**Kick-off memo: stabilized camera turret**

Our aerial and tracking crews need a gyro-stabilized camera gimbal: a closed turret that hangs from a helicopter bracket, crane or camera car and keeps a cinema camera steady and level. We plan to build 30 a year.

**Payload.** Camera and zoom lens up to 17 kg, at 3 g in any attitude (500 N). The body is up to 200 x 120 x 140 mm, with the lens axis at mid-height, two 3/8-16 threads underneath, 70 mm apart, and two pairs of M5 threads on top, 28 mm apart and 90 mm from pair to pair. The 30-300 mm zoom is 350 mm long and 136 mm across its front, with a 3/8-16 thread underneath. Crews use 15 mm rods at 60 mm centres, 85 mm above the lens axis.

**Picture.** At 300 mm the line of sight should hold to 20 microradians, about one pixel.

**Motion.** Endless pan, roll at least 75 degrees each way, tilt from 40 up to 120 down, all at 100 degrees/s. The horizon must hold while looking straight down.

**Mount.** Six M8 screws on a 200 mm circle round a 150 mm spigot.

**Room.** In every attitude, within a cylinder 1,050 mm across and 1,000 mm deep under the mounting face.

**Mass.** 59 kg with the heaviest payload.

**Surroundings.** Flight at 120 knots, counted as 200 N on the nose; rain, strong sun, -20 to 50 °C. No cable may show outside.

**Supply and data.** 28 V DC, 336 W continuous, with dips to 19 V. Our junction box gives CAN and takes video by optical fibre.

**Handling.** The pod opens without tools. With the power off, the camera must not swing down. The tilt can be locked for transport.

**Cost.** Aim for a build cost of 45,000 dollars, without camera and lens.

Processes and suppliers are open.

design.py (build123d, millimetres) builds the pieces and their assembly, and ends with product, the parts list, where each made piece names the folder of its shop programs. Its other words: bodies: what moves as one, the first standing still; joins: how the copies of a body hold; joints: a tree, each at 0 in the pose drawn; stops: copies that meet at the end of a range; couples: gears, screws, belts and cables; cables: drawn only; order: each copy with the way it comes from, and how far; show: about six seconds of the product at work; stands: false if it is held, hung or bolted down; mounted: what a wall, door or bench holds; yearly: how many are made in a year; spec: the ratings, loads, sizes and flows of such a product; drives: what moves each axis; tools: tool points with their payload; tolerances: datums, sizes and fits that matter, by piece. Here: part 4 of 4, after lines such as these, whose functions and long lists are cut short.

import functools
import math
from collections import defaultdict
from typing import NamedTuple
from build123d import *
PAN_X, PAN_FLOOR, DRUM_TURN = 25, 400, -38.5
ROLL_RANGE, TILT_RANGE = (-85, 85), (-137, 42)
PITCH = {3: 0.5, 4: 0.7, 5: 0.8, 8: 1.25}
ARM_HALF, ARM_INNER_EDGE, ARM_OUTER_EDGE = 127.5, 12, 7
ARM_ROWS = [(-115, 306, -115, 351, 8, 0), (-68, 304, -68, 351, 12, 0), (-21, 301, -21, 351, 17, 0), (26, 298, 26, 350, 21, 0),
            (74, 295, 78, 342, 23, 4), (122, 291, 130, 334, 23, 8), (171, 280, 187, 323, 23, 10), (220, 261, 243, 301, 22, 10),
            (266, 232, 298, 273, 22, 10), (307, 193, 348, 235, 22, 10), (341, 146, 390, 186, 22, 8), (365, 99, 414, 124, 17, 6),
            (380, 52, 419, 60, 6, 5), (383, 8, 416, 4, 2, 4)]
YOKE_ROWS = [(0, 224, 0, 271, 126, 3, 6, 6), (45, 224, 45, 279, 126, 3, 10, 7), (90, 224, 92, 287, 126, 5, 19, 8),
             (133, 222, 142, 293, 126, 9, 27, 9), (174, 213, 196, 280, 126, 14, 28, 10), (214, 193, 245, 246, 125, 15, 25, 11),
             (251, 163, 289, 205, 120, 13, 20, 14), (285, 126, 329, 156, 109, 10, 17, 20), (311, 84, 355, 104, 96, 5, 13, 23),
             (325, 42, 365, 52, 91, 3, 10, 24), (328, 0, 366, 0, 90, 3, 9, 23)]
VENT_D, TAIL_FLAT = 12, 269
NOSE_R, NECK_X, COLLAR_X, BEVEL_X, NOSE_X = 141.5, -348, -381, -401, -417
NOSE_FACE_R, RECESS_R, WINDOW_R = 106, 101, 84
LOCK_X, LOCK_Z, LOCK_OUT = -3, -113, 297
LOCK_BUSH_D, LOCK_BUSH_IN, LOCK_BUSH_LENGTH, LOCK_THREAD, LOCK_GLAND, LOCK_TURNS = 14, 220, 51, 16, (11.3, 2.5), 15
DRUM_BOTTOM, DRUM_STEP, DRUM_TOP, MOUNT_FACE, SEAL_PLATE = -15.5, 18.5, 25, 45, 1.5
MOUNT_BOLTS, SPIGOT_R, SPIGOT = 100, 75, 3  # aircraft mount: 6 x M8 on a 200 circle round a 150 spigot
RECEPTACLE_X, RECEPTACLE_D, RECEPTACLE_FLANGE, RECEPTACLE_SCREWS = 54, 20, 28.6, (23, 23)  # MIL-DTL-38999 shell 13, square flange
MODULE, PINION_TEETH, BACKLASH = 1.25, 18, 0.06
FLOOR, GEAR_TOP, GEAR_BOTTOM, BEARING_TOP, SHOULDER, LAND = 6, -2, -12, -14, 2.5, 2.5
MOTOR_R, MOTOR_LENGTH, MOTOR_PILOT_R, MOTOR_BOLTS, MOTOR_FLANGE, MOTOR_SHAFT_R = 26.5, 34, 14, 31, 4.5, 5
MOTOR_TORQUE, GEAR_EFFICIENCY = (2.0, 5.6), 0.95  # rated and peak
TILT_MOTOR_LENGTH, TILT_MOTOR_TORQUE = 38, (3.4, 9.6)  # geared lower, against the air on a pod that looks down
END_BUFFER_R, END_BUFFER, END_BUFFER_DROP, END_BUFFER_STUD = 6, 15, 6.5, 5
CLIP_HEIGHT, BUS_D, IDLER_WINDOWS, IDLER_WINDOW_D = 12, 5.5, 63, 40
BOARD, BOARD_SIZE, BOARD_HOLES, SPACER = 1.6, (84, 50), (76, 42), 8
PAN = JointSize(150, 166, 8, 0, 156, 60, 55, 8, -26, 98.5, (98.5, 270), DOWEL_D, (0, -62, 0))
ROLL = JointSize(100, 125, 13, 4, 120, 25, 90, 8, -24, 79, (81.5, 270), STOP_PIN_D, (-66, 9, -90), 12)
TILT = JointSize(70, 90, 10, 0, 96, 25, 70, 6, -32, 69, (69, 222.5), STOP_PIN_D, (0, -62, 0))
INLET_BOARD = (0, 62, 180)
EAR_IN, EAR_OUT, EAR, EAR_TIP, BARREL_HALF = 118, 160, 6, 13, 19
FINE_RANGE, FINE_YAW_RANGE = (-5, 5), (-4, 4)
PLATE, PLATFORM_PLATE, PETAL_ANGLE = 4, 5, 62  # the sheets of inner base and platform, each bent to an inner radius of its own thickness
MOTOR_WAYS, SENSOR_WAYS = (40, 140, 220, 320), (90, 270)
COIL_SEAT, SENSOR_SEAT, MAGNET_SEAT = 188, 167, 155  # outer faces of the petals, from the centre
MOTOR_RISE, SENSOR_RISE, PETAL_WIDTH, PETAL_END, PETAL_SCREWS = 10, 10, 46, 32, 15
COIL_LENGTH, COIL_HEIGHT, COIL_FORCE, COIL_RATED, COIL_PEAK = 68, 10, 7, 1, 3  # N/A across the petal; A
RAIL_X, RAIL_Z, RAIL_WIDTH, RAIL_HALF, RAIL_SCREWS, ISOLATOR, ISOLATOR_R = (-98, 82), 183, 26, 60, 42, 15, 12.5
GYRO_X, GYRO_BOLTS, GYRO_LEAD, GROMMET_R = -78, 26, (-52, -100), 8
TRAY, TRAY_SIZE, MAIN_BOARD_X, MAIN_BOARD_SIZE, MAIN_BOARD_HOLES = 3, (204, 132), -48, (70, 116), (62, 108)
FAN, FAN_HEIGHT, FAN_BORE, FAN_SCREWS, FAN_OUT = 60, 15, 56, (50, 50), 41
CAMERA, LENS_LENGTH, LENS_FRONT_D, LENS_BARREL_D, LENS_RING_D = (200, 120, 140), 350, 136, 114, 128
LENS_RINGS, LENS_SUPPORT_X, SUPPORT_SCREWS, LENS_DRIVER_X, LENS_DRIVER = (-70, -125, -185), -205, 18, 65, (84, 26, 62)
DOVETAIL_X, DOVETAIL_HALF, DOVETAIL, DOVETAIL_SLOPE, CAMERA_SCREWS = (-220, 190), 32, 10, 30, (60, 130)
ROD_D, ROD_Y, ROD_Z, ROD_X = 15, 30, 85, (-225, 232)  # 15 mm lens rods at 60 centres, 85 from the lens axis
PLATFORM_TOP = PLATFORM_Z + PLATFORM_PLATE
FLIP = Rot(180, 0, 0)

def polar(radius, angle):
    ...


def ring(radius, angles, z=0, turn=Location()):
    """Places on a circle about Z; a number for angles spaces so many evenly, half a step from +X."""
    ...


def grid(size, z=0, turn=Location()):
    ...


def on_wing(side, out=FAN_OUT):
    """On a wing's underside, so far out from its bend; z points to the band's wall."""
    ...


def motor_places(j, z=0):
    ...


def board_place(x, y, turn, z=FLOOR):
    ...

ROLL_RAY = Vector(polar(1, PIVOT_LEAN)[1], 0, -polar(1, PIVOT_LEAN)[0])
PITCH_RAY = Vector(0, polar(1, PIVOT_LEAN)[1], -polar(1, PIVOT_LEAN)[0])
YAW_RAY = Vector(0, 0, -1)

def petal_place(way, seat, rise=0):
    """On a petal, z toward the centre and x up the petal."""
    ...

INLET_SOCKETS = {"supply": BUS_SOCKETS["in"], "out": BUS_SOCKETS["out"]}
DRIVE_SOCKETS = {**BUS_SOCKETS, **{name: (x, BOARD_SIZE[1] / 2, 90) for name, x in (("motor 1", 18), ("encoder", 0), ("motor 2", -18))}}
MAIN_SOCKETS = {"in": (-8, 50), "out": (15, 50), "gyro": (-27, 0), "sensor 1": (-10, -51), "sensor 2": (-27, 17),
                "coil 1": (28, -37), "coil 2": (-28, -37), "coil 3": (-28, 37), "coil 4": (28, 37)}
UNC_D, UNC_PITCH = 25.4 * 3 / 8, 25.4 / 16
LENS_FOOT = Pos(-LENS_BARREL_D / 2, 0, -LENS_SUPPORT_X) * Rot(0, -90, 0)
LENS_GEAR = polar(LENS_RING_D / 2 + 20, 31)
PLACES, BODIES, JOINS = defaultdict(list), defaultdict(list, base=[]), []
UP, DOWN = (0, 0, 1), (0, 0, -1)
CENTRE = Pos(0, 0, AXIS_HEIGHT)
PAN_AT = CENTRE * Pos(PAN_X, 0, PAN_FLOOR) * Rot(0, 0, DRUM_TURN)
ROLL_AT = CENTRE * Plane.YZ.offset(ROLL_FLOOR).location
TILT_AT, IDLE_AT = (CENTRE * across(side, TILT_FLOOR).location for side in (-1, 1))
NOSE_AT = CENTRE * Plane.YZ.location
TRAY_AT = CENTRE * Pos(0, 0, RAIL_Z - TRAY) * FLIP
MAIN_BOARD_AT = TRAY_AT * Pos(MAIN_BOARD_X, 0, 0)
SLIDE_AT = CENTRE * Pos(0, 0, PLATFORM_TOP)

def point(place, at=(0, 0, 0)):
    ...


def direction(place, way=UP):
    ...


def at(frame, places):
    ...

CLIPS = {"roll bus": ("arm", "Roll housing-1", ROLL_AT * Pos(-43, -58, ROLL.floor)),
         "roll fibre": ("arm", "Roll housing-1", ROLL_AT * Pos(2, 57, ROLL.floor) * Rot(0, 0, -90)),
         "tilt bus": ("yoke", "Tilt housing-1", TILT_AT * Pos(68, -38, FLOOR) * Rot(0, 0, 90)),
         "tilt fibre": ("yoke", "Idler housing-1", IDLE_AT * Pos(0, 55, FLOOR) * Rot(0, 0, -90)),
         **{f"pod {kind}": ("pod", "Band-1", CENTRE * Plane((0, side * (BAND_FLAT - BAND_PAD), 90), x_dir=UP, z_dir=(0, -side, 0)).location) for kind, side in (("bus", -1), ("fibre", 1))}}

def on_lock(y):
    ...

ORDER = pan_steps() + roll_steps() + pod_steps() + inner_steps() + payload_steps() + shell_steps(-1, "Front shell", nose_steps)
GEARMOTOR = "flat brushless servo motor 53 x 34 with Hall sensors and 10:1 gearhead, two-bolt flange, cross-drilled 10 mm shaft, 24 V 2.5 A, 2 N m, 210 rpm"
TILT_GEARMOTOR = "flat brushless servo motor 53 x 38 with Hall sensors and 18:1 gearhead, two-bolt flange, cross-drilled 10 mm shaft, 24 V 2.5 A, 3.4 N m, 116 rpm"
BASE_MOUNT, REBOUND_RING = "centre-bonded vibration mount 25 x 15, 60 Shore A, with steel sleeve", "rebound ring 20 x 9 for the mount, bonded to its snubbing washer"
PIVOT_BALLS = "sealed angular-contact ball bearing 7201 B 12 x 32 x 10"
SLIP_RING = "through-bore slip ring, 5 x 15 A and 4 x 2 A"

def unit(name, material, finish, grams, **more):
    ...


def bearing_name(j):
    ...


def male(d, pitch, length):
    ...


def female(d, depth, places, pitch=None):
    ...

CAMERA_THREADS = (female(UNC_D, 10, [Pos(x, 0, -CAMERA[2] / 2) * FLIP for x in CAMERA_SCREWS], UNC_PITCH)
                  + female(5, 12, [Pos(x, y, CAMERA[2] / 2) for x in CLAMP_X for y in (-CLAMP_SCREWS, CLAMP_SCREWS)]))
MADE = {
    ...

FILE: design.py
    "Yoke": ("aluminium A356", "#202124 paint"),
    "Band": ("aluminium A356", "#202124 paint"),
    "Front shell": ("ASA", "#202124 plastic"),
    "Rear shell": ("ASA", "#202124 plastic"),
    "Mounting flange": ("aluminium 6061-T6", "black anodised"),
    "Pan housing": ("aluminium 6061-T6", "black anodised"),
    "Lobe cap": ("aluminium 6061-T6", "black anodised"),
    "Cover": ("aluminium 6061-T6", "black anodised"),
    "Lock cover": ("aluminium 6061-T6", "black anodised"),
    "Nose collar": ("aluminium 6061-T6", "black anodised"),
    "Front ring": ("aluminium 6061-T6", "black anodised"),
    "Head insert": ("aluminium 6061-T6", "black anodised"),
    "Yoke insert": ("aluminium 5052-H32", "black anodised"),
    "Band insert": ("aluminium 6061-T6", "black anodised"),
    "Roll housing": ("aluminium 6061-T6", "black anodised"),
    "Tilt housing": ("aluminium 6061-T6", "black anodised"),
    "Idler housing": ("aluminium 6061-T6", "black anodised"),
    "Pod rail": ("aluminium 6061-T6", "black anodised"),
    "Dovetail plate": ("aluminium 6061-T6", "black anodised"),
    "Jaw": ("aluminium 6061-T6", "black anodised"),
    "Gib block": ("aluminium 6061-T6", "black anodised"),
    "Lens support": ("aluminium 6061-T6", "black anodised"),
    "Rod clamp": ("aluminium 6061-T6", "black anodised"),
    "Keeper pad": ("aluminium 6061-T6", "black anodised"),
    "Retainer": ("aluminium 6061-T6", "dark grey anodised"),
    "Pan ring": ("aluminium 6061-T6", "orange anodised"),
    "Seal plate": ("aluminium 5052-H32", "black anodised"),
    "Pan axle": ("aluminium 7075-T6", "aluminium"),
    "Pan collar": ("aluminium 7075-T6", "aluminium"),
    "Pan hub": ("aluminium 7075-T6", "aluminium"),
    "Roll axle": ("aluminium 7075-T6", "aluminium"),
    "Roll collar": ("aluminium 7075-T6", "aluminium"),
    "Roll hub": ("aluminium 7075-T6", "aluminium"),
    "Tilt axle": ("aluminium 7075-T6", "aluminium"),
    "Tilt collar": ("aluminium 7075-T6", "aluminium"),
    "Tilt hub": ("aluminium 7075-T6", "aluminium"),
    "Idler hub": ("aluminium 7075-T6", "aluminium"),
    "Inner spacer": ("aluminium 7075-T6", "aluminium"),
    "Outer spacer": ("aluminium 7075-T6", "aluminium"),
    "Idler cap": ("aluminium 7075-T6", "aluminium"),
    "Mounting arm": ("aluminium 7075-T6", "aluminium"),
    "Roll link": ("aluminium 7075-T6", "aluminium"),
    "Pitch link": ("aluminium 7075-T6", "aluminium"),
    "Carrier": ("aluminium 7075-T6", "aluminium"),
    "Spine": ("aluminium 7075-T6", "aluminium"),
    "Outrigger": ("aluminium 6061-T6", "aluminium"),
    "Stop block": ("aluminium 7075-T6", "aluminium"),
    "End stop": ("aluminium 7075-T6", "aluminium"),
    "Pan gear": ("aluminium 7075-T6", "dark grey anodised"),
    "Roll gear": ("aluminium 7075-T6", "dark grey anodised"),
    "Tilt gear": ("aluminium 7075-T6", "dark grey anodised"),
    "Pinion": ("alloy steel 42CrMo4", "blackened steel"),
    "Rotor strap": ("aluminium 5052-H32", "aluminium"),
    "Tray": ("aluminium 5052-H32", "aluminium"),
    "Inner base": ("aluminium 5052-H32", "aluminium"),
    "Platform": ("aluminium 5052-H32", "aluminium"),
    "Lock bush": ("stainless steel 303", "stainless steel"),
    "Lock socket": ("stainless steel 303", "stainless steel"),
    "Pivot shaft": ("stainless steel 303", "stainless steel"),
    "Yaw shaft": ("stainless steel 303", "stainless steel"),
    "Pivot spacer": ("stainless steel 303", "stainless steel"),
    "Wear ring": ("stainless steel 304", "stainless steel"),
    "Pan inner shim": ("stainless steel 304", "stainless steel"),
    "Pan outer shim": ("stainless steel 304", "stainless steel"),
    "Roll inner shim": ("stainless steel 304", "stainless steel"),
    "Roll outer shim": ("stainless steel 304", "stainless steel"),
    "Tilt inner shim": ("stainless steel 304", "stainless steel"),
    "Tilt outer shim": ("stainless steel 304", "stainless steel"),
    "Trim weight": ("brass C360", "brass"),
    "Tail weight": ("brass C360", "brass"),
    "Gib": ("brass C360", "brass"),
    "Trim plate": ("brass C260", "brass"),
    "Pod weight": ("mild steel S235", "zinc steel"),
    "Cover gasket": ("foam", "black rubber"),
    "Seam gasket": ("foam", "black rubber"),
    "Drum gasket": ("silicone", "black rubber"),
    "Window gasket": ("silicone", "black rubber"),
    "Stop ring": ("rubber EPDM", "black rubber"),
    "Drive board": ("FR4", "green plastic"),
    "Inlet board": ("FR4", "green plastic"),
    "Stabilizer board": ("FR4", "green plastic"),
}
STANDARD = {
    "Axle screw": "ISO4762 M5x14",
    "Hub screw": "ISO4762 M5x16",
    "Roll axle screw": "ISO4762 M5x20",
    "Yoke screw": "ISO4762 M5x20",
    "Housing screw": "ISO4762 M5x20",
    "Foot screw": "ISO10642 M5x14",
    "Insert screw": "ISO10642 M4x10",
    "Rail screw": "ISO10642 M5x14",
    "Flange screw": "ISO4762 M5x20",
    "Gear screw": "ISO4762 M4x12",
    "Cap screw": "ISO4762 M4x20",
    "Head screw": "ISO4762 M5x35",
    "Mount screw": "ISO4762 M5x20",
    "Motor screw": "ISO4762 M4x10",
    "Stop screw": "ISO4762 M5x14",
    "Roll stop screw": "ISO4762 M5x20",
    "Spine screw": "ISO7380 M5x12",
    "Outrigger screw": "ISO7380 M5x12",
    "Pivot screw": "ISO7380 M5x12",
    "Base bolt": "ISO4762 M5x35",
    "Module screw": "ISO7380 M3x5",
    "Jaw screw": "ISO4762 M5x12",
    "Safety screw": "ISO4762 M5x12",
    "Trim screw": "ISO4762 M5x20",
    "Stack screw": "ISO4762 M5x60",
    "Clamp screw": "ISO4762 M5x30",
    "Pinch screw": "ISO4762 M4x25",
    "Lock screw": "ISO4762 M8x70",
    "Board screw": "ISO7380 M3x14",
    "Small screw": "ISO7380 M3x8",
    "Ring screw": "ISO10642 M3x8",
    "Latch screw": "ISO7380 M3x6",
    "Keeper screw": "ISO7380 M3x8",
    "Cover screw": "ISO7380 M4x10",
    "Coil screw": "ISO7380 M4x8",
    "Magnet screw": "ISO7380 M4x10",
    "Tray screw": "ISO7380 M5x8",
    "Fan screw": "ISO7380 M4x12",
    "Neck screw": "ISO7380 M3x8",
    "Tail screw": "ISO7380 M5x14",
    "Isolator screw": "ISO4762 M5x16",
    "Yaw stop screw": "ISO10642 M4x10",
    "Retainer screw": "ISO10642 M3x8",
    "Gyro screw": "ISO10642 M4x10",
    "Support screw": "ISO10642 M4x16",
    "Carrier screw": "ISO10642 M5x12",
    "Pivot set screw": "ISO4026 M3x5",
    "Weight set screw": "ISO4026 M5x10",
    "Gib screw": "ISO4762 M4x35",
    "Neck washer": "ISO7089 M3",
    "Tail washer": "ISO7089 M5",
    "Vent nut": "ISO4035 M12x1.5",
    "Dowel": "ISO2338 6x12",
    "Idler pin": "ISO2338 8x16",
    "Clinch nut": "CLINCH M5",
}
BLACKENED = ("Cap screw", "Cover screw", "Flange screw", "Latch screw", "Rail screw", "Retainer screw", "Tail screw", "Tail washer")
UNITS = {
    "Motor": unit(GEARMOTOR, "aluminium 6061-T6", "dark grey paint", 215),
    "Motor shaft": unit(GEARMOTOR, "steel C45", "steel", 15),
    "Tilt motor": unit(TILT_GEARMOTOR, "aluminium 6061-T6", "dark grey paint", 265),
    "Tilt motor shaft": unit(TILT_GEARMOTOR, "steel C45", "steel", 15),
    "Pan bearing outer": unit(bearing_name(PAN), "bearing steel 100Cr6", "steel", 90),
    "Pan bearing inner": unit(bearing_name(PAN), "bearing steel 100Cr6", "steel", 110),
    "Roll bearing outer": unit(bearing_name(ROLL), "bearing steel 100Cr6", "steel", 140),
    "Roll bearing inner": unit(bearing_name(ROLL), "bearing steel 100Cr6", "steel", 170),
    "Tilt bearing outer": unit(bearing_name(TILT), "bearing steel 100Cr6", "steel", 58),
    "Tilt bearing inner": unit(bearing_name(TILT), "bearing steel 100Cr6", "steel", 72),
    "Pan encoder ring": unit("absolute magnetic encoder ring, 20 bit, 190 across", "stainless steel 420", "dark grey paint", 60),
    "Roll encoder ring": unit("absolute magnetic encoder ring, 20 bit, 146 across", "stainless steel 420", "dark grey paint", 38),
    "Tilt encoder ring": unit("absolute magnetic encoder ring, 20 bit, 115 across", "stainless steel 420", "dark grey paint", 36),
    "Pivot bearing outer": unit(PIVOT_BALLS, "bearing steel 100Cr6", "steel", 21),
    "Pivot bearing inner": unit(PIVOT_BALLS, "bearing steel 100Cr6", "steel", 15),
    "Shim": unit("shim ring DIN 988 12 x 18 x 1", "stainless steel 304", "steel", 1.1),
    "Pivot washer": unit("thick washer DIN 7349 5.3 x 15 x 2", "stainless steel 304", "steel", 2.4),
    "Roll stop pin": unit("hardened dowel pin ISO 8734 8 x 30", "bearing steel 100Cr6", "steel", 12),
    "Tilt stop pin": unit("hardened dowel pin ISO 8734 8 x 35", "bearing steel 100Cr6", "steel", 14),
    "Cross pin": unit("slotted spring pin ISO 8752 3 x 16", "spring steel", "blackened steel", 0.5),
    "Friction ring": unit("ORING 8x2", "rubber NBR", "black rubber", 0.1),
    "Grommet": unit("slit cable grommet 6 x 16 for 5 mm sheet", "rubber EPDM", "black rubber", 1.5),
    "Bus clip": unit("self-adhesive stand-off cable clip 5.5", "PA6", "black plastic", 0.8),
    "Fibre clip": unit("self-adhesive stand-off cable clip 1.2", "PA6", "black plastic", 0.7),
    "Readhead": unit("absolute magnetic encoder readhead 5 V, BiSS", "aluminium 6061-T6", "black plastic", 6),
    "Pan seal": unit("lip face seal, cut to size, 214 x 223 x 4.2", "rubber NBR", "black rubber", 8),
    "Roll seal": unit("lip face seal, cut to size, 195 x 203 x 3.7", "rubber NBR", "black rubber", 7),
    "Tilt seal": unit("lip face seal, cut to size, 172 x 180 x 3.6", "rubber NBR", "black rubber", 6),
    "Buffer": unit("polyurethane buffer 8 x 6, 90 Shore A, with M3 stud", "TPU", "black rubber", 1, threads=male(3, 0.5, 5)),
    "End buffer": unit("polyurethane buffer 12 x 15, 70 Shore D, with steel face and M4 stud", "TPU", "black rubber", 4, threads=male(4, PITCH[4], END_BUFFER_STUD)),
    "Board spacer": unit("spacer 3.2 x 6 x 8", "aluminium 6061-T6", "aluminium", 0.3),
    "Thermal pad": unit("self-adhesive insulating thermal pad 44 x 20 x 9, 3 W/m K, 30 Shore 00", "silicone", "grey plastic", 22),
    "Slip ring stator": unit(SLIP_RING, "aluminium 6061-T6", "black paint", 130),
    "Slip ring rotor": unit(SLIP_RING, "brass C360", "brass", 70),
    "Fibre joint stator": unit("single-mode fibre-optic rotary joint", "stainless steel 304", "steel", 18),
    "Fibre joint rotor": unit("single-mode fibre-optic rotary joint", "stainless steel 304", "steel", 14),
    "Receptacle": unit("sealed keyed square-flange receptacle, shell 13, 23 A, with fibre contact and gasket", "aluminium 6061-T6", "steel", 22),
    "Latch": unit("over-centre draw latch with arched hook", "stainless steel 304", "blackened steel", 38),
    "Keeper": unit("keeper for the draw latch", "stainless steel 304", "blackened steel", 9),
    "Window": unit("optical glass window 178 x 4, anti-reflection coated", "glass", "grey glass", 250),
    "Glazing tape": unit("self-adhesive silicone glazing tape 4 x 2", "silicone", "black rubber", 4),
    "Vent": unit("membrane vent M12x1.5", "PA6", "black plastic", 3, threads=male(VENT_D, 1.5, 10)),
    "Desiccant": unit("self-adhesive desiccant cartridge 20 g", "PC", "white plastic", 25),
    "DC converter": unit("DC converter 18-75 V to 14.4 V, 120 W", "aluminium 6061-T6", "black paint", 110),
    "Fibre converter": unit("fibre converter for 3G-SDI and serial data, 12 V 3 W", "aluminium 6061-T6", "blue paint", 90),
    "Isolator": unit("vibration isolator 25 x 15, 70 Shore A, with steel M5 stud and socket", "rubber NR", "black rubber", 22, threads=male(5, 0.8, 6) + female(5, 7, [Pos(0, 0, ISOLATOR)])),
    "Base mount": unit(BASE_MOUNT, "rubber NR", "black rubber", 8),
    "Mount sleeve": unit(BASE_MOUNT, "stainless steel 304", "steel", 6),
    "Rebound ring": unit(REBOUND_RING, "rubber NR", "black rubber", 3),
    "Snubbing washer": unit(REBOUND_RING, "stainless steel 304", "steel", 4.5),
    "Fan": unit("ball-bearing fan 60 x 15, 12 V (7 to 15 V) 2 W, 45 m3/h", "PBT-GF30", "black plastic", 45, threads=female(4, FAN_HEIGHT, grid(FAN_SCREWS))),
    "Coil": unit("flat voice-coil motor coil 24 V, 1 A rated, 3 A peak, 7 N/A", "copper", "copper", 140, threads=female(4, 5, [Pos(0, y, 0) * FLIP for y in (-PETAL_SCREWS, PETAL_SCREWS)])),
    "Magnet": unit("flat voice-coil motor magnet assembly with arched poles", "mild steel S235", "steel", 340, threads=female(4, 8, [Pos(0, y, 0) for y in (-PETAL_SCREWS, PETAL_SCREWS)])),
    "Sensor stator": unit("capacitive angle sensor, electrode plate 5 V", "PBT-GF30", "gold", 4),
    "Sensor rotor": unit("capacitive angle sensor, target plate", "PBT-GF30", "gold", 3),
    "Gyro": unit("three-axis fibre-optic gyro with accelerometers, 9-36 V 5 W", "aluminium 6061-T6", "gold", 520, threads=female(4, 9, ring(GYRO_BOLTS, 4))),
    "Camera": unit("cinema camera body with PL mount and recorder, 14.4 V 80 W", "aluminium 6061-T6", "dark grey paint", 4500, threads=CAMERA_THREADS),
    "Lens": unit("cinema zoom lens 30-300 mm, PL mount", "aluminium 6061-T6", "black paint", 5800, threads=female(UNC_D, 9, [LENS_FOOT], UNC_PITCH)),
    "Camera screw": unit("camera screw 3/8-16 UNC x 13", "stainless steel 304", "steel", 12, threads=male(UNC_D, UNC_PITCH, 13)),
    "Lens screw": unit("camera screw 3/8-16 UNC x 25", "stainless steel 304", "steel", 18, threads=male(UNC_D, UNC_PITCH, 25)),
    "Lens rod": unit("aluminium lens rod 15 x 457 with M12 thread", "aluminium 6061-T6", "black anodised", 156, threads=female(12, 10, [Pos(0, 0, ROD_X[1] - ROD_X[0])], 1.75)),
    "Rod cap": unit("end cap M12 for 15 mm rods", "aluminium 6061-T6", "black anodised", 5, threads=male(12, 1.75, 8)),
    "Lens motor": unit("lens motor 12 V 1 A with rod clamp and module 0.8 gear", "aluminium 6061-T6", "red paint", 210),
    "Lens driver": unit("three-channel lens motor driver 12 V, with clamps for 15 mm rods", "aluminium 6061-T6", "black paint", 150),
}


def coil_torque(ray):
    """The torque about a ray, N m, for one ampere in the hardest-worked of the four coils."""
    places = [petal_place(way, COIL_SEAT - PLATE - COIL_HEIGHT, MOTOR_RISE) for way in MOTOR_WAYS]
    moments = [place.position.cross(Vector(direction(place, (0, 1, 0)))) * COIL_FORCE / 1000 for place in places]
    return 1 / sum(abs(part) / sum(map(abs, about)) for part, about in zip(ray, zip(*moments)))


# name: size, place, the body with the motors, the driven body, axis, range, the first of its two pinions
OUTER = {"pan": (PAN, PAN_AT, "base", "arm", [0, 0, 1], None, 1), "roll": (ROLL, ROLL_AT, "arm", "yoke", [1, 0, 0], ROLL_RANGE, 3),
         "tilt": (TILT, TILT_AT, "yoke", "pod", [0, 1, 0], TILT_RANGE, 5)}
FINE = {"fine roll": ("pod", "roll link", ROLL_RAY, FINE_RANGE), "fine pitch": ("roll link", "pitch link", PITCH_RAY, FINE_RANGE),
        "fine yaw": ("pitch link", "platform", YAW_RAY, FINE_YAW_RANGE)}
joints, couples, drives = [], [], []
for name, (j, frame, fixed, moving, axis, limits, first) in OUTER.items():
    ratio = j.teeth / PINION_TEETH
    motor, k, torques = ("Tilt motor", 1, TILT_MOTOR_TORQUE) if j is TILT else ("Motor", first, MOTOR_TORQUE)
    rated, peak = (round(2 * torque * ratio * GEAR_EFFICIENCY) for torque in torques)
    joints.append({"name": name, "type": "hinge", "on": fixed, "moves": moving, "at": point(frame), "axis": axis, **({"range": list(limits)} if limits else {})})
    drives.append({"joint": name, "by": [f"{motor}-{k}", f"{motor} shaft-{k}"], "speed": 100, "brake": False, "rated": rated, "peak": peak})
    for k, place in enumerate(at(frame, motor_places(j))):
        rotor = f"{name} pinion {k + 1}"
        joints.append({"name": rotor, "type": "hinge", "on": fixed, "moves": rotor, "at": point(place), "axis": axis})
        couples.append({"follows": rotor, "drive": name, "ratio": -ratio, "between": [f"Pinion-{first + k}", f"{name.title()} gear-1"]})
for k, (name, (fixed, moving, ray, limits)) in enumerate(FINE.items(), 1):
    joints.append({"name": name, "type": "hinge", "on": fixed, "moves": moving, "at": point(CENTRE, ray * EAR_IN), "axis": list(-ray), "range": list(limits)})
    drives.append({"joint": name, "by": [f"Coil-{k}", f"Magnet-{k}"], "speed": 100, "brake": False,
                   "rated": round(COIL_RATED * coil_torque(ray), 1), "peak": round(COIL_PEAK * coil_torque(ray), 1)})
# Run in by hand with the pod level, the lock screw holds the tilt axis for transport.
joints.append({"name": "lock", "type": "screw", "on": "yoke", "moves": "lock screw", "at": point(on_lock(LOCK_OUT)), "axis": [0, 1, 0], "pitch": PITCH[8],
               "range": [0, 360 * LOCK_TURNS], "holds_by": ["Friction ring-1", "Lock screw-1"]})


def via(body, frame, *stations):
    """Stations (x, y, z) or (x, y, z, way) of a cable on one body."""
    return [(body, Vector(point(frame, s[:3])), Vector(direction(frame, s[3])).normalized() if s[3:] else None) for s in stations]


def cable(d, finish, stations):
    """Where a station has no way of its own, the cable follows the arc through its neighbours."""
    through = []
    for k, (body, here, way) in enumerate(stations):
        if way is None:
            before, after = here - stations[k - 1][1], stations[k + 1][1] - here
            way = (before / before.length ** 2 + after / after.length ** 2).normalized()
        through.append([body, [round(v, 2) for v in here], [round(v, 3) for v in way]])
    return {"d": d, "finish": finish, "through": through}


def backward(stations):
    return [(body, here, None if way is None else -way) for body, here, way in stations[::-1]]


def from_socket(body, board, socket):
    """Where a cable leaves a board."""
    top = SPACER + BOARD
    return via(body, board, (*socket[:2], top + 3.5, (*polar(1, socket[2]), 0)) if socket[2:] else (*socket, top + 7, UP))


def in_clip(name):
    body, _, place = CLIPS[name]
    return via(body, place, (0, 0, CLIP_HEIGHT, AFT))


def in_arm(row, y):
    """Midway between the arm's inner and outer wall."""
    xi, zi, xo, zo, hollow, crown = ARM_ROWS[row]
    inner, outer = Vector(xi, y, zi), Vector(xo, y, zo)
    return tuple((inner + outer) / 2 + (outer - inner).normalized() * (hollow + crown) / 2 * (1 - (y / (ARM_HALF - 5)) ** 2))


def in_yoke(row, side, z):
    xi, yi, xo, yo, *_ = YOKE_ROWS[row]
    return (xi + xo) / 2, side * (yi + yo) / 2, z


SUPPLY_LEAD, BUS, FIBRE, MOTOR_LEAD, SIGNAL_LEAD = (6, "black rubber"), (BUS_D, "black rubber"), (1.2, "yellow plastic"), (4, "grey plastic"), (2.5, "blue plastic")
FORE, AFT, NEAR = (-1, 0, 0), (1, 0, 0), (0, -1, 0)
INLET = {name: from_socket("base", PAN_AT * board_place(*INLET_BOARD), socket) for name, socket in INLET_SOCKETS.items()}
DRIVE = {axis: {name: from_socket(body, frame * board_place(*j.board, j.floor), socket) for name, socket in DRIVE_SOCKETS.items()} for axis, (j, frame, body, *_) in OUTER.items()}
MAIN = {name: from_socket("pod", MAIN_BOARD_AT, socket) for name, socket in MAIN_SOCKETS.items()}
ENCODER_WAYS = {"pan": [(24, -19, 24), (78, -5, 28)], "roll": [(-19, 13, 29), (51, 2, 32)], "tilt": [(12, -20, 11), (42, -1, 26)]}
LEAD_WAYS = {("roll", 2): [(-26, 36, 29)]}
LENS_WAYS = [[(26, -4, 116), (-10, 54, 104)], [(26, -10, 116), (-141, -54, 104)], [(26, 16, 120), (-125, 57, 104)]]
RECEPTACLE_Z, ROTOR_Z, CONVERTER_Z, FIBRE_Z = MOUNT_FACE + SPIGOT - 9, PAN_FLOOR + FLOOR - 46, RAIL_Z - TRAY - 15, RAIL_Z - TRAY - 20
LENS_DRIVER_Z = ROD_Z + LENS_DRIVER[1] / 2

# Supply: 19 to 32 V, 12 A at 28 V, from the junction box, which has the breaker and the stop button; it comes in at the first receptacle with CAN and the stop loop.
# A twelve-core lead (0.5 mm2) takes it to the inlet board, on four cores each way: at 19 V it is 17.7 A.
# Behind the inlet board an eight-core bus (0.6 mm2, 8.5 A a contact) carries two rails, their return on three cores, and CAN:
#   motor rail, two cores, 15 A fuse, 7.5 A steady and 17 A for seconds; the stop button cuts it, and so does a supply over 34 V:
#     pan, roll and tilt drive board (two motor bridges each, phases 2.5 A rated, 7 A peak) and the four coil bridges (1 A rated, 3 A peak)
#   steady rail, one core, 8 A fuse, 4.5 A (7 A at 19 V); all on it bears 60 V, and a surge diode takes the spikes: each board's 5 V and 3.3 V, the gyro's 12 V (0.63 A fuse),
#     and the DC converter (14.4 V 8 A for camera, lens driver, fibre converter and both fans)
# The bridges step down, so the rail gives the power and not the sum of the phase currents. With windings of 1.3 ohm and coils of 7 ohm, all ten at their rating draw
# 2.8 A holding and 9.6 A at full slew; one axis at its peak and at full slew draws 11.6 A, all three holding their peak 13.7 A, and the coils at theirs 9 A.
# Each motor has a lead with its phases and Hall sensors to its axis' drive board, and so has each readhead (5 V). Coils, angle sensors (5 V) and gyro go to the stabilizer board.
# Video and lens data go by fibre: camera, fibre converter, idle hub, far leg, roll axle, arm, fibre joint, second receptacle. There are no brakes: the pod is balanced and hangs level.
# The fans drive the pod's air along the aluminium band, through which its 110 W leave.
cables = [
    cable(*SUPPLY_LEAD, via("base", PAN_AT, (RECEPTACLE_X, 0, RECEPTACLE_Z, DOWN), (63, 15, 16), (68, 36, 15)) + backward(INLET["supply"])),
    cable(*BUS, INLET["out"] + via("base", PAN_AT, (-62, 51, 20), (-69, 23, 23), (-63, -53, 22)) + backward(DRIVE["pan"]["in"])),
    cable(*BUS, DRIVE["pan"]["out"] + via("base", PAN_AT, (69, -38, 20), (54, -12, 35), (29, -8, 36), (13, -8, FLOOR + 8, DOWN))),
    cable(*BUS, via("arm", CENTRE, (PAN_X, -9, ROTOR_Z, DOWN), (37, -10, 336), in_arm(5, -14), *(in_arm(row, 30 - 9 * row) for row in range(6, 11)), (405, -71, 106))
          + via("arm", ROLL_AT, (-69, 74, 23)) + backward(DRIVE["roll"]["in"])),
    cable(*BUS, DRIVE["roll"]["out"] + via("arm", ROLL_AT, (-59, -51, 23)) + in_clip("roll bus") + via("arm", ROLL_AT, (-7, -33, 36), (-4, -3, 5, DOWN)) + via("yoke", ROLL_AT, (-4, 0, -29, DOWN), (-14, 5, -51))
          + via("yoke", CENTRE, in_yoke(8, -1, 8), in_yoke(7, -1, 22), in_yoke(6, -1, 40), in_yoke(5, -1, 56), in_yoke(4, -1, 68))
          + via("yoke", TILT_AT, (-72, 105, 22), (-70, 30, 19), (-68, -47, 19)) + backward(DRIVE["tilt"]["in"])),
    cable(*BUS, DRIVE["tilt"]["out"] + via("yoke", TILT_AT, (58, -57, 18)) + in_clip("tilt bus") + via("yoke", TILT_AT, (52, -7, 31), (16, -3, 29), (0, 0, 2, DOWN)) + via("pod", TILT_AT, (0, 0, -22, DOWN))
          + via("pod", CENTRE, (0, -194, 12)) + in_clip("pod bus") + via("pod", CENTRE, (-4, -171, 120), (-12, -123, 114)) + backward(MAIN["in"])),
    cable(*FIBRE, via("base", PAN_AT, (-RECEPTACLE_X, 0, RECEPTACLE_Z, DOWN), (-55, -17, 18), (-10, 3, 33), (0, 0, FLOOR + 14, DOWN))),
    cable(*FIBRE, via("arm", CENTRE, (PAN_X, 0, ROTOR_Z - 4, DOWN), (PAN_X + 22, 0, 336), *(in_arm(row, 0) for row in range(5, 11)), (420, 6, 87))
          + via("arm", ROLL_AT, (-1, 82, 25)) + in_clip("roll fibre") + via("arm", ROLL_AT, (5, 24, 25), (3, 2, -5, DOWN)) + via("yoke", ROLL_AT, (3, 0, -36, DOWN), (22, 0, -54))
          + via("yoke", CENTRE, *(in_yoke(row, 1, 0) for row in range(8, 2, -1))) + in_clip("tilt fibre") + via("yoke", IDLE_AT, (-15, 4, 27), (0, 0, 4, DOWN))
          + via("pod", IDLE_AT, (0, 0, -34, DOWN)) + via("pod", CENTRE, (-11, 185, 29)) + in_clip("pod fibre") + via("pod", CENTRE, (0, 160, 112), (2, 105, 132), (8, 74, 166), (10, 60, FIBRE_Z + 10, NEAR))),
    cable(*MOTOR_LEAD, MAIN["out"] + via("pod", CENTRE, (-11, -55, 139), (12, -45, CONVERTER_Z, UP))),
    cable(*SIGNAL_LEAD, via("pod", CENTRE, (50, -12, CONVERTER_Z, DOWN), (50, 2, 145), (50, 15, FIBRE_Z, UP))),
    # Soft loops cross the inner stage.
    cable(*MOTOR_LEAD, via("pod", CENTRE, (45, -48, CONVERTER_Z, DOWN), (48, -66, 132)) + via("platform", CENTRE, (91, -69, 17), (192, -72, -22), (233, -80, -45), (CAMERA[0] + 10, -30, -35, FORE))),
    cable(*SIGNAL_LEAD, via("pod", CENTRE, (45, 48, FIBRE_Z, DOWN), (46, 72, 135)) + via("platform", CENTRE, (90, 72, 20), (195, 70, -25), (232, 50, -35), (CAMERA[0] + 10, 30, -35, FORE))),
    cable(*SIGNAL_LEAD, via("pod", CENTRE, (20, -15, CONVERTER_Z, DOWN), (32, -10, 140)) + via("platform", CENTRE, (66, -3, 124), (LENS_DRIVER_X + 15, 0, LENS_DRIVER_Z, DOWN))),
    cable(*SIGNAL_LEAD, via("pod", CENTRE, (20, 24, FIBRE_Z, DOWN), (32, 24, 138)) + via("platform", CENTRE, (66, 20, 124), (LENS_DRIVER_X + 15, 16, LENS_DRIVER_Z, DOWN))),
    cable(*SIGNAL_LEAD, MAIN["gyro"] + via("pod", CENTRE, (-62, -22, 135)) + via("platform", CENTRE, (-30, -84, 30), (*GYRO_LEAD, PLATFORM_TOP, DOWN), (-72, -84, -110), (-120, -42, -114), (-134, -14, -114), (GYRO_X - 38, 0, -114, AFT))),
]
for side in (-1, 1):
    cables.append(cable(2, "red plastic", via("pod", CENTRE, (10, -24 + 8 * side, CONVERTER_Z, DOWN), (4, 10 + 40 * side, 140))
                        + via("pod", TRAY_AT * FLIP * on_wing(side), (-side * FAN / 2, -14, -FAN_HEIGHT / 2, (side, 0, 0)))))
for axis, (j, frame, body, *_) in OUTER.items():
    for k, motor in enumerate(motor_places(j, FLOOR + 24), 1):
        cables.append(cable(*MOTOR_LEAD, DRIVE[axis][f"motor {k}"] + via(body, frame, *LEAD_WAYS.get((axis, k), ())) + via(body, frame * motor, (-MOTOR_R, 0, 0, AFT))))
    cables.append(cable(*SIGNAL_LEAD, DRIVE[axis]["encoder"] + via(body, frame, *ENCODER_WAYS[axis], (j.track, 0, FLOOR + 7, DOWN))))
for k, way in enumerate(MOTOR_WAYS, 1):
    x, y = polar(1, way)
    cables.append(cable(3, "red plastic", via("pod", CENTRE * petal_place(way, COIL_SEAT - PLATE, MOTOR_RISE), (COIL_LENGTH / 2, 0, 2.5, AFT))
                        + via("pod", CENTRE, (160 * x, 215 * y, 20), (105 * x - 20, 170 * y, 108)) + backward(MAIN[f"coil {k}"])))
for k, way in enumerate(SENSOR_WAYS, 1):
    side = polar(1, way)[1]
    cables.append(cable(2, "blue plastic", via("pod", CENTRE * petal_place(way, SENSOR_SEAT - PLATE, SENSOR_RISE), (16, 0, 1.3, AFT))
                        + via("pod", CENTRE, (-14, 168 * side, 0), (-44, 140 * side, 92), (-66, 72 * side, 136)) + backward(MAIN[f"sensor {k}"])))
for k, x in enumerate(LENS_RINGS):
    side, y = 1 - 2 * (k % 2), (0, -8, 8)[k]
    cables.append(cable(*SIGNAL_LEAD, via("platform", CENTRE, (LENS_DRIVER_X - 20, y, LENS_DRIVER_Z, UP), *LENS_WAYS[k],
                                          (x + 38 * side, side * LENS_GEAR[0], LENS_GEAR[1] + 15, DOWN))))

product = {
    "name": "Six-axis gyro-stabilized camera gimbal",
    "yearly": 30,
    "pieces": {**{name: {"folder": name.lower().replace(" ", "_"), "material": material, "finish": finish} for name, (material, finish) in MADE.items()},
               **{name: {"bought": size, "finish": "blackened steel" if name in BLACKENED else "stainless steel"} for name, size in STANDARD.items()}, **UNITS},
    "bodies": BODIES,
    "joins": JOINS,
    "joints": joints,
    "stops": [{"joint": name, "at": end, "between": [f"{name.title()} stop pin-1", f"End buffer-{k}"]}
              for k, (name, end) in enumerate([("roll", end) for end in ROLL_RANGE] + [("tilt", end) for end in TILT_RANGE[::-1]], 1)],
    "couples": couples,
    "drives": drives,
    "tools": [{"on": "Dovetail plate-1", "at": point(CENTRE), "payload_kg": 17}],
    "tolerances": {"together": [["Jaw", "Platform"]]},  # each jaw stays with its platform, on the side where it was reamed
    "cables": cables,
    "order": ORDER,
    "show": [{"move": {"pan": 50, "tilt": -35}, "seconds": 1.2}, {"move": {"roll": 45, "fine roll": 3, "fine yaw": -2}, "seconds": 1},
             {"move": {"pan": -60, "roll": -45, "tilt": 25, "fine roll": -3, "fine pitch": 3, "fine yaw": 2}, "seconds": 1.8},
             {"move": {"roll": 0, "tilt": -110, "fine roll": 0, "fine pitch": -3, "fine yaw": 0}, "seconds": 1.5},
             {"move": {"pan": 0, "tilt": 0, "fine pitch": 0}, "seconds": 1.3}],
    "stands": False,
    "mounted": ["Mounting flange-1"],
    "spec": {"grams": 59000, "volts": 28, "watts": 336, "mates": [["Mounting flange-1", "PCD 200"]],
             "loads": [{"on": "Dovetail plate-1", "newtons": 500, "way": list(DOWN), "at": point(SLIDE_AT, (0, 0, DOVETAIL))},  # the payload at 3 g
                       {"on": "Front ring-1", "newtons": 200, "way": [1, 0, 0], "at": point(NOSE_AT, (NOSE_FACE_R, 0, NOSE_X))}]},  # the air at 120 knots
}
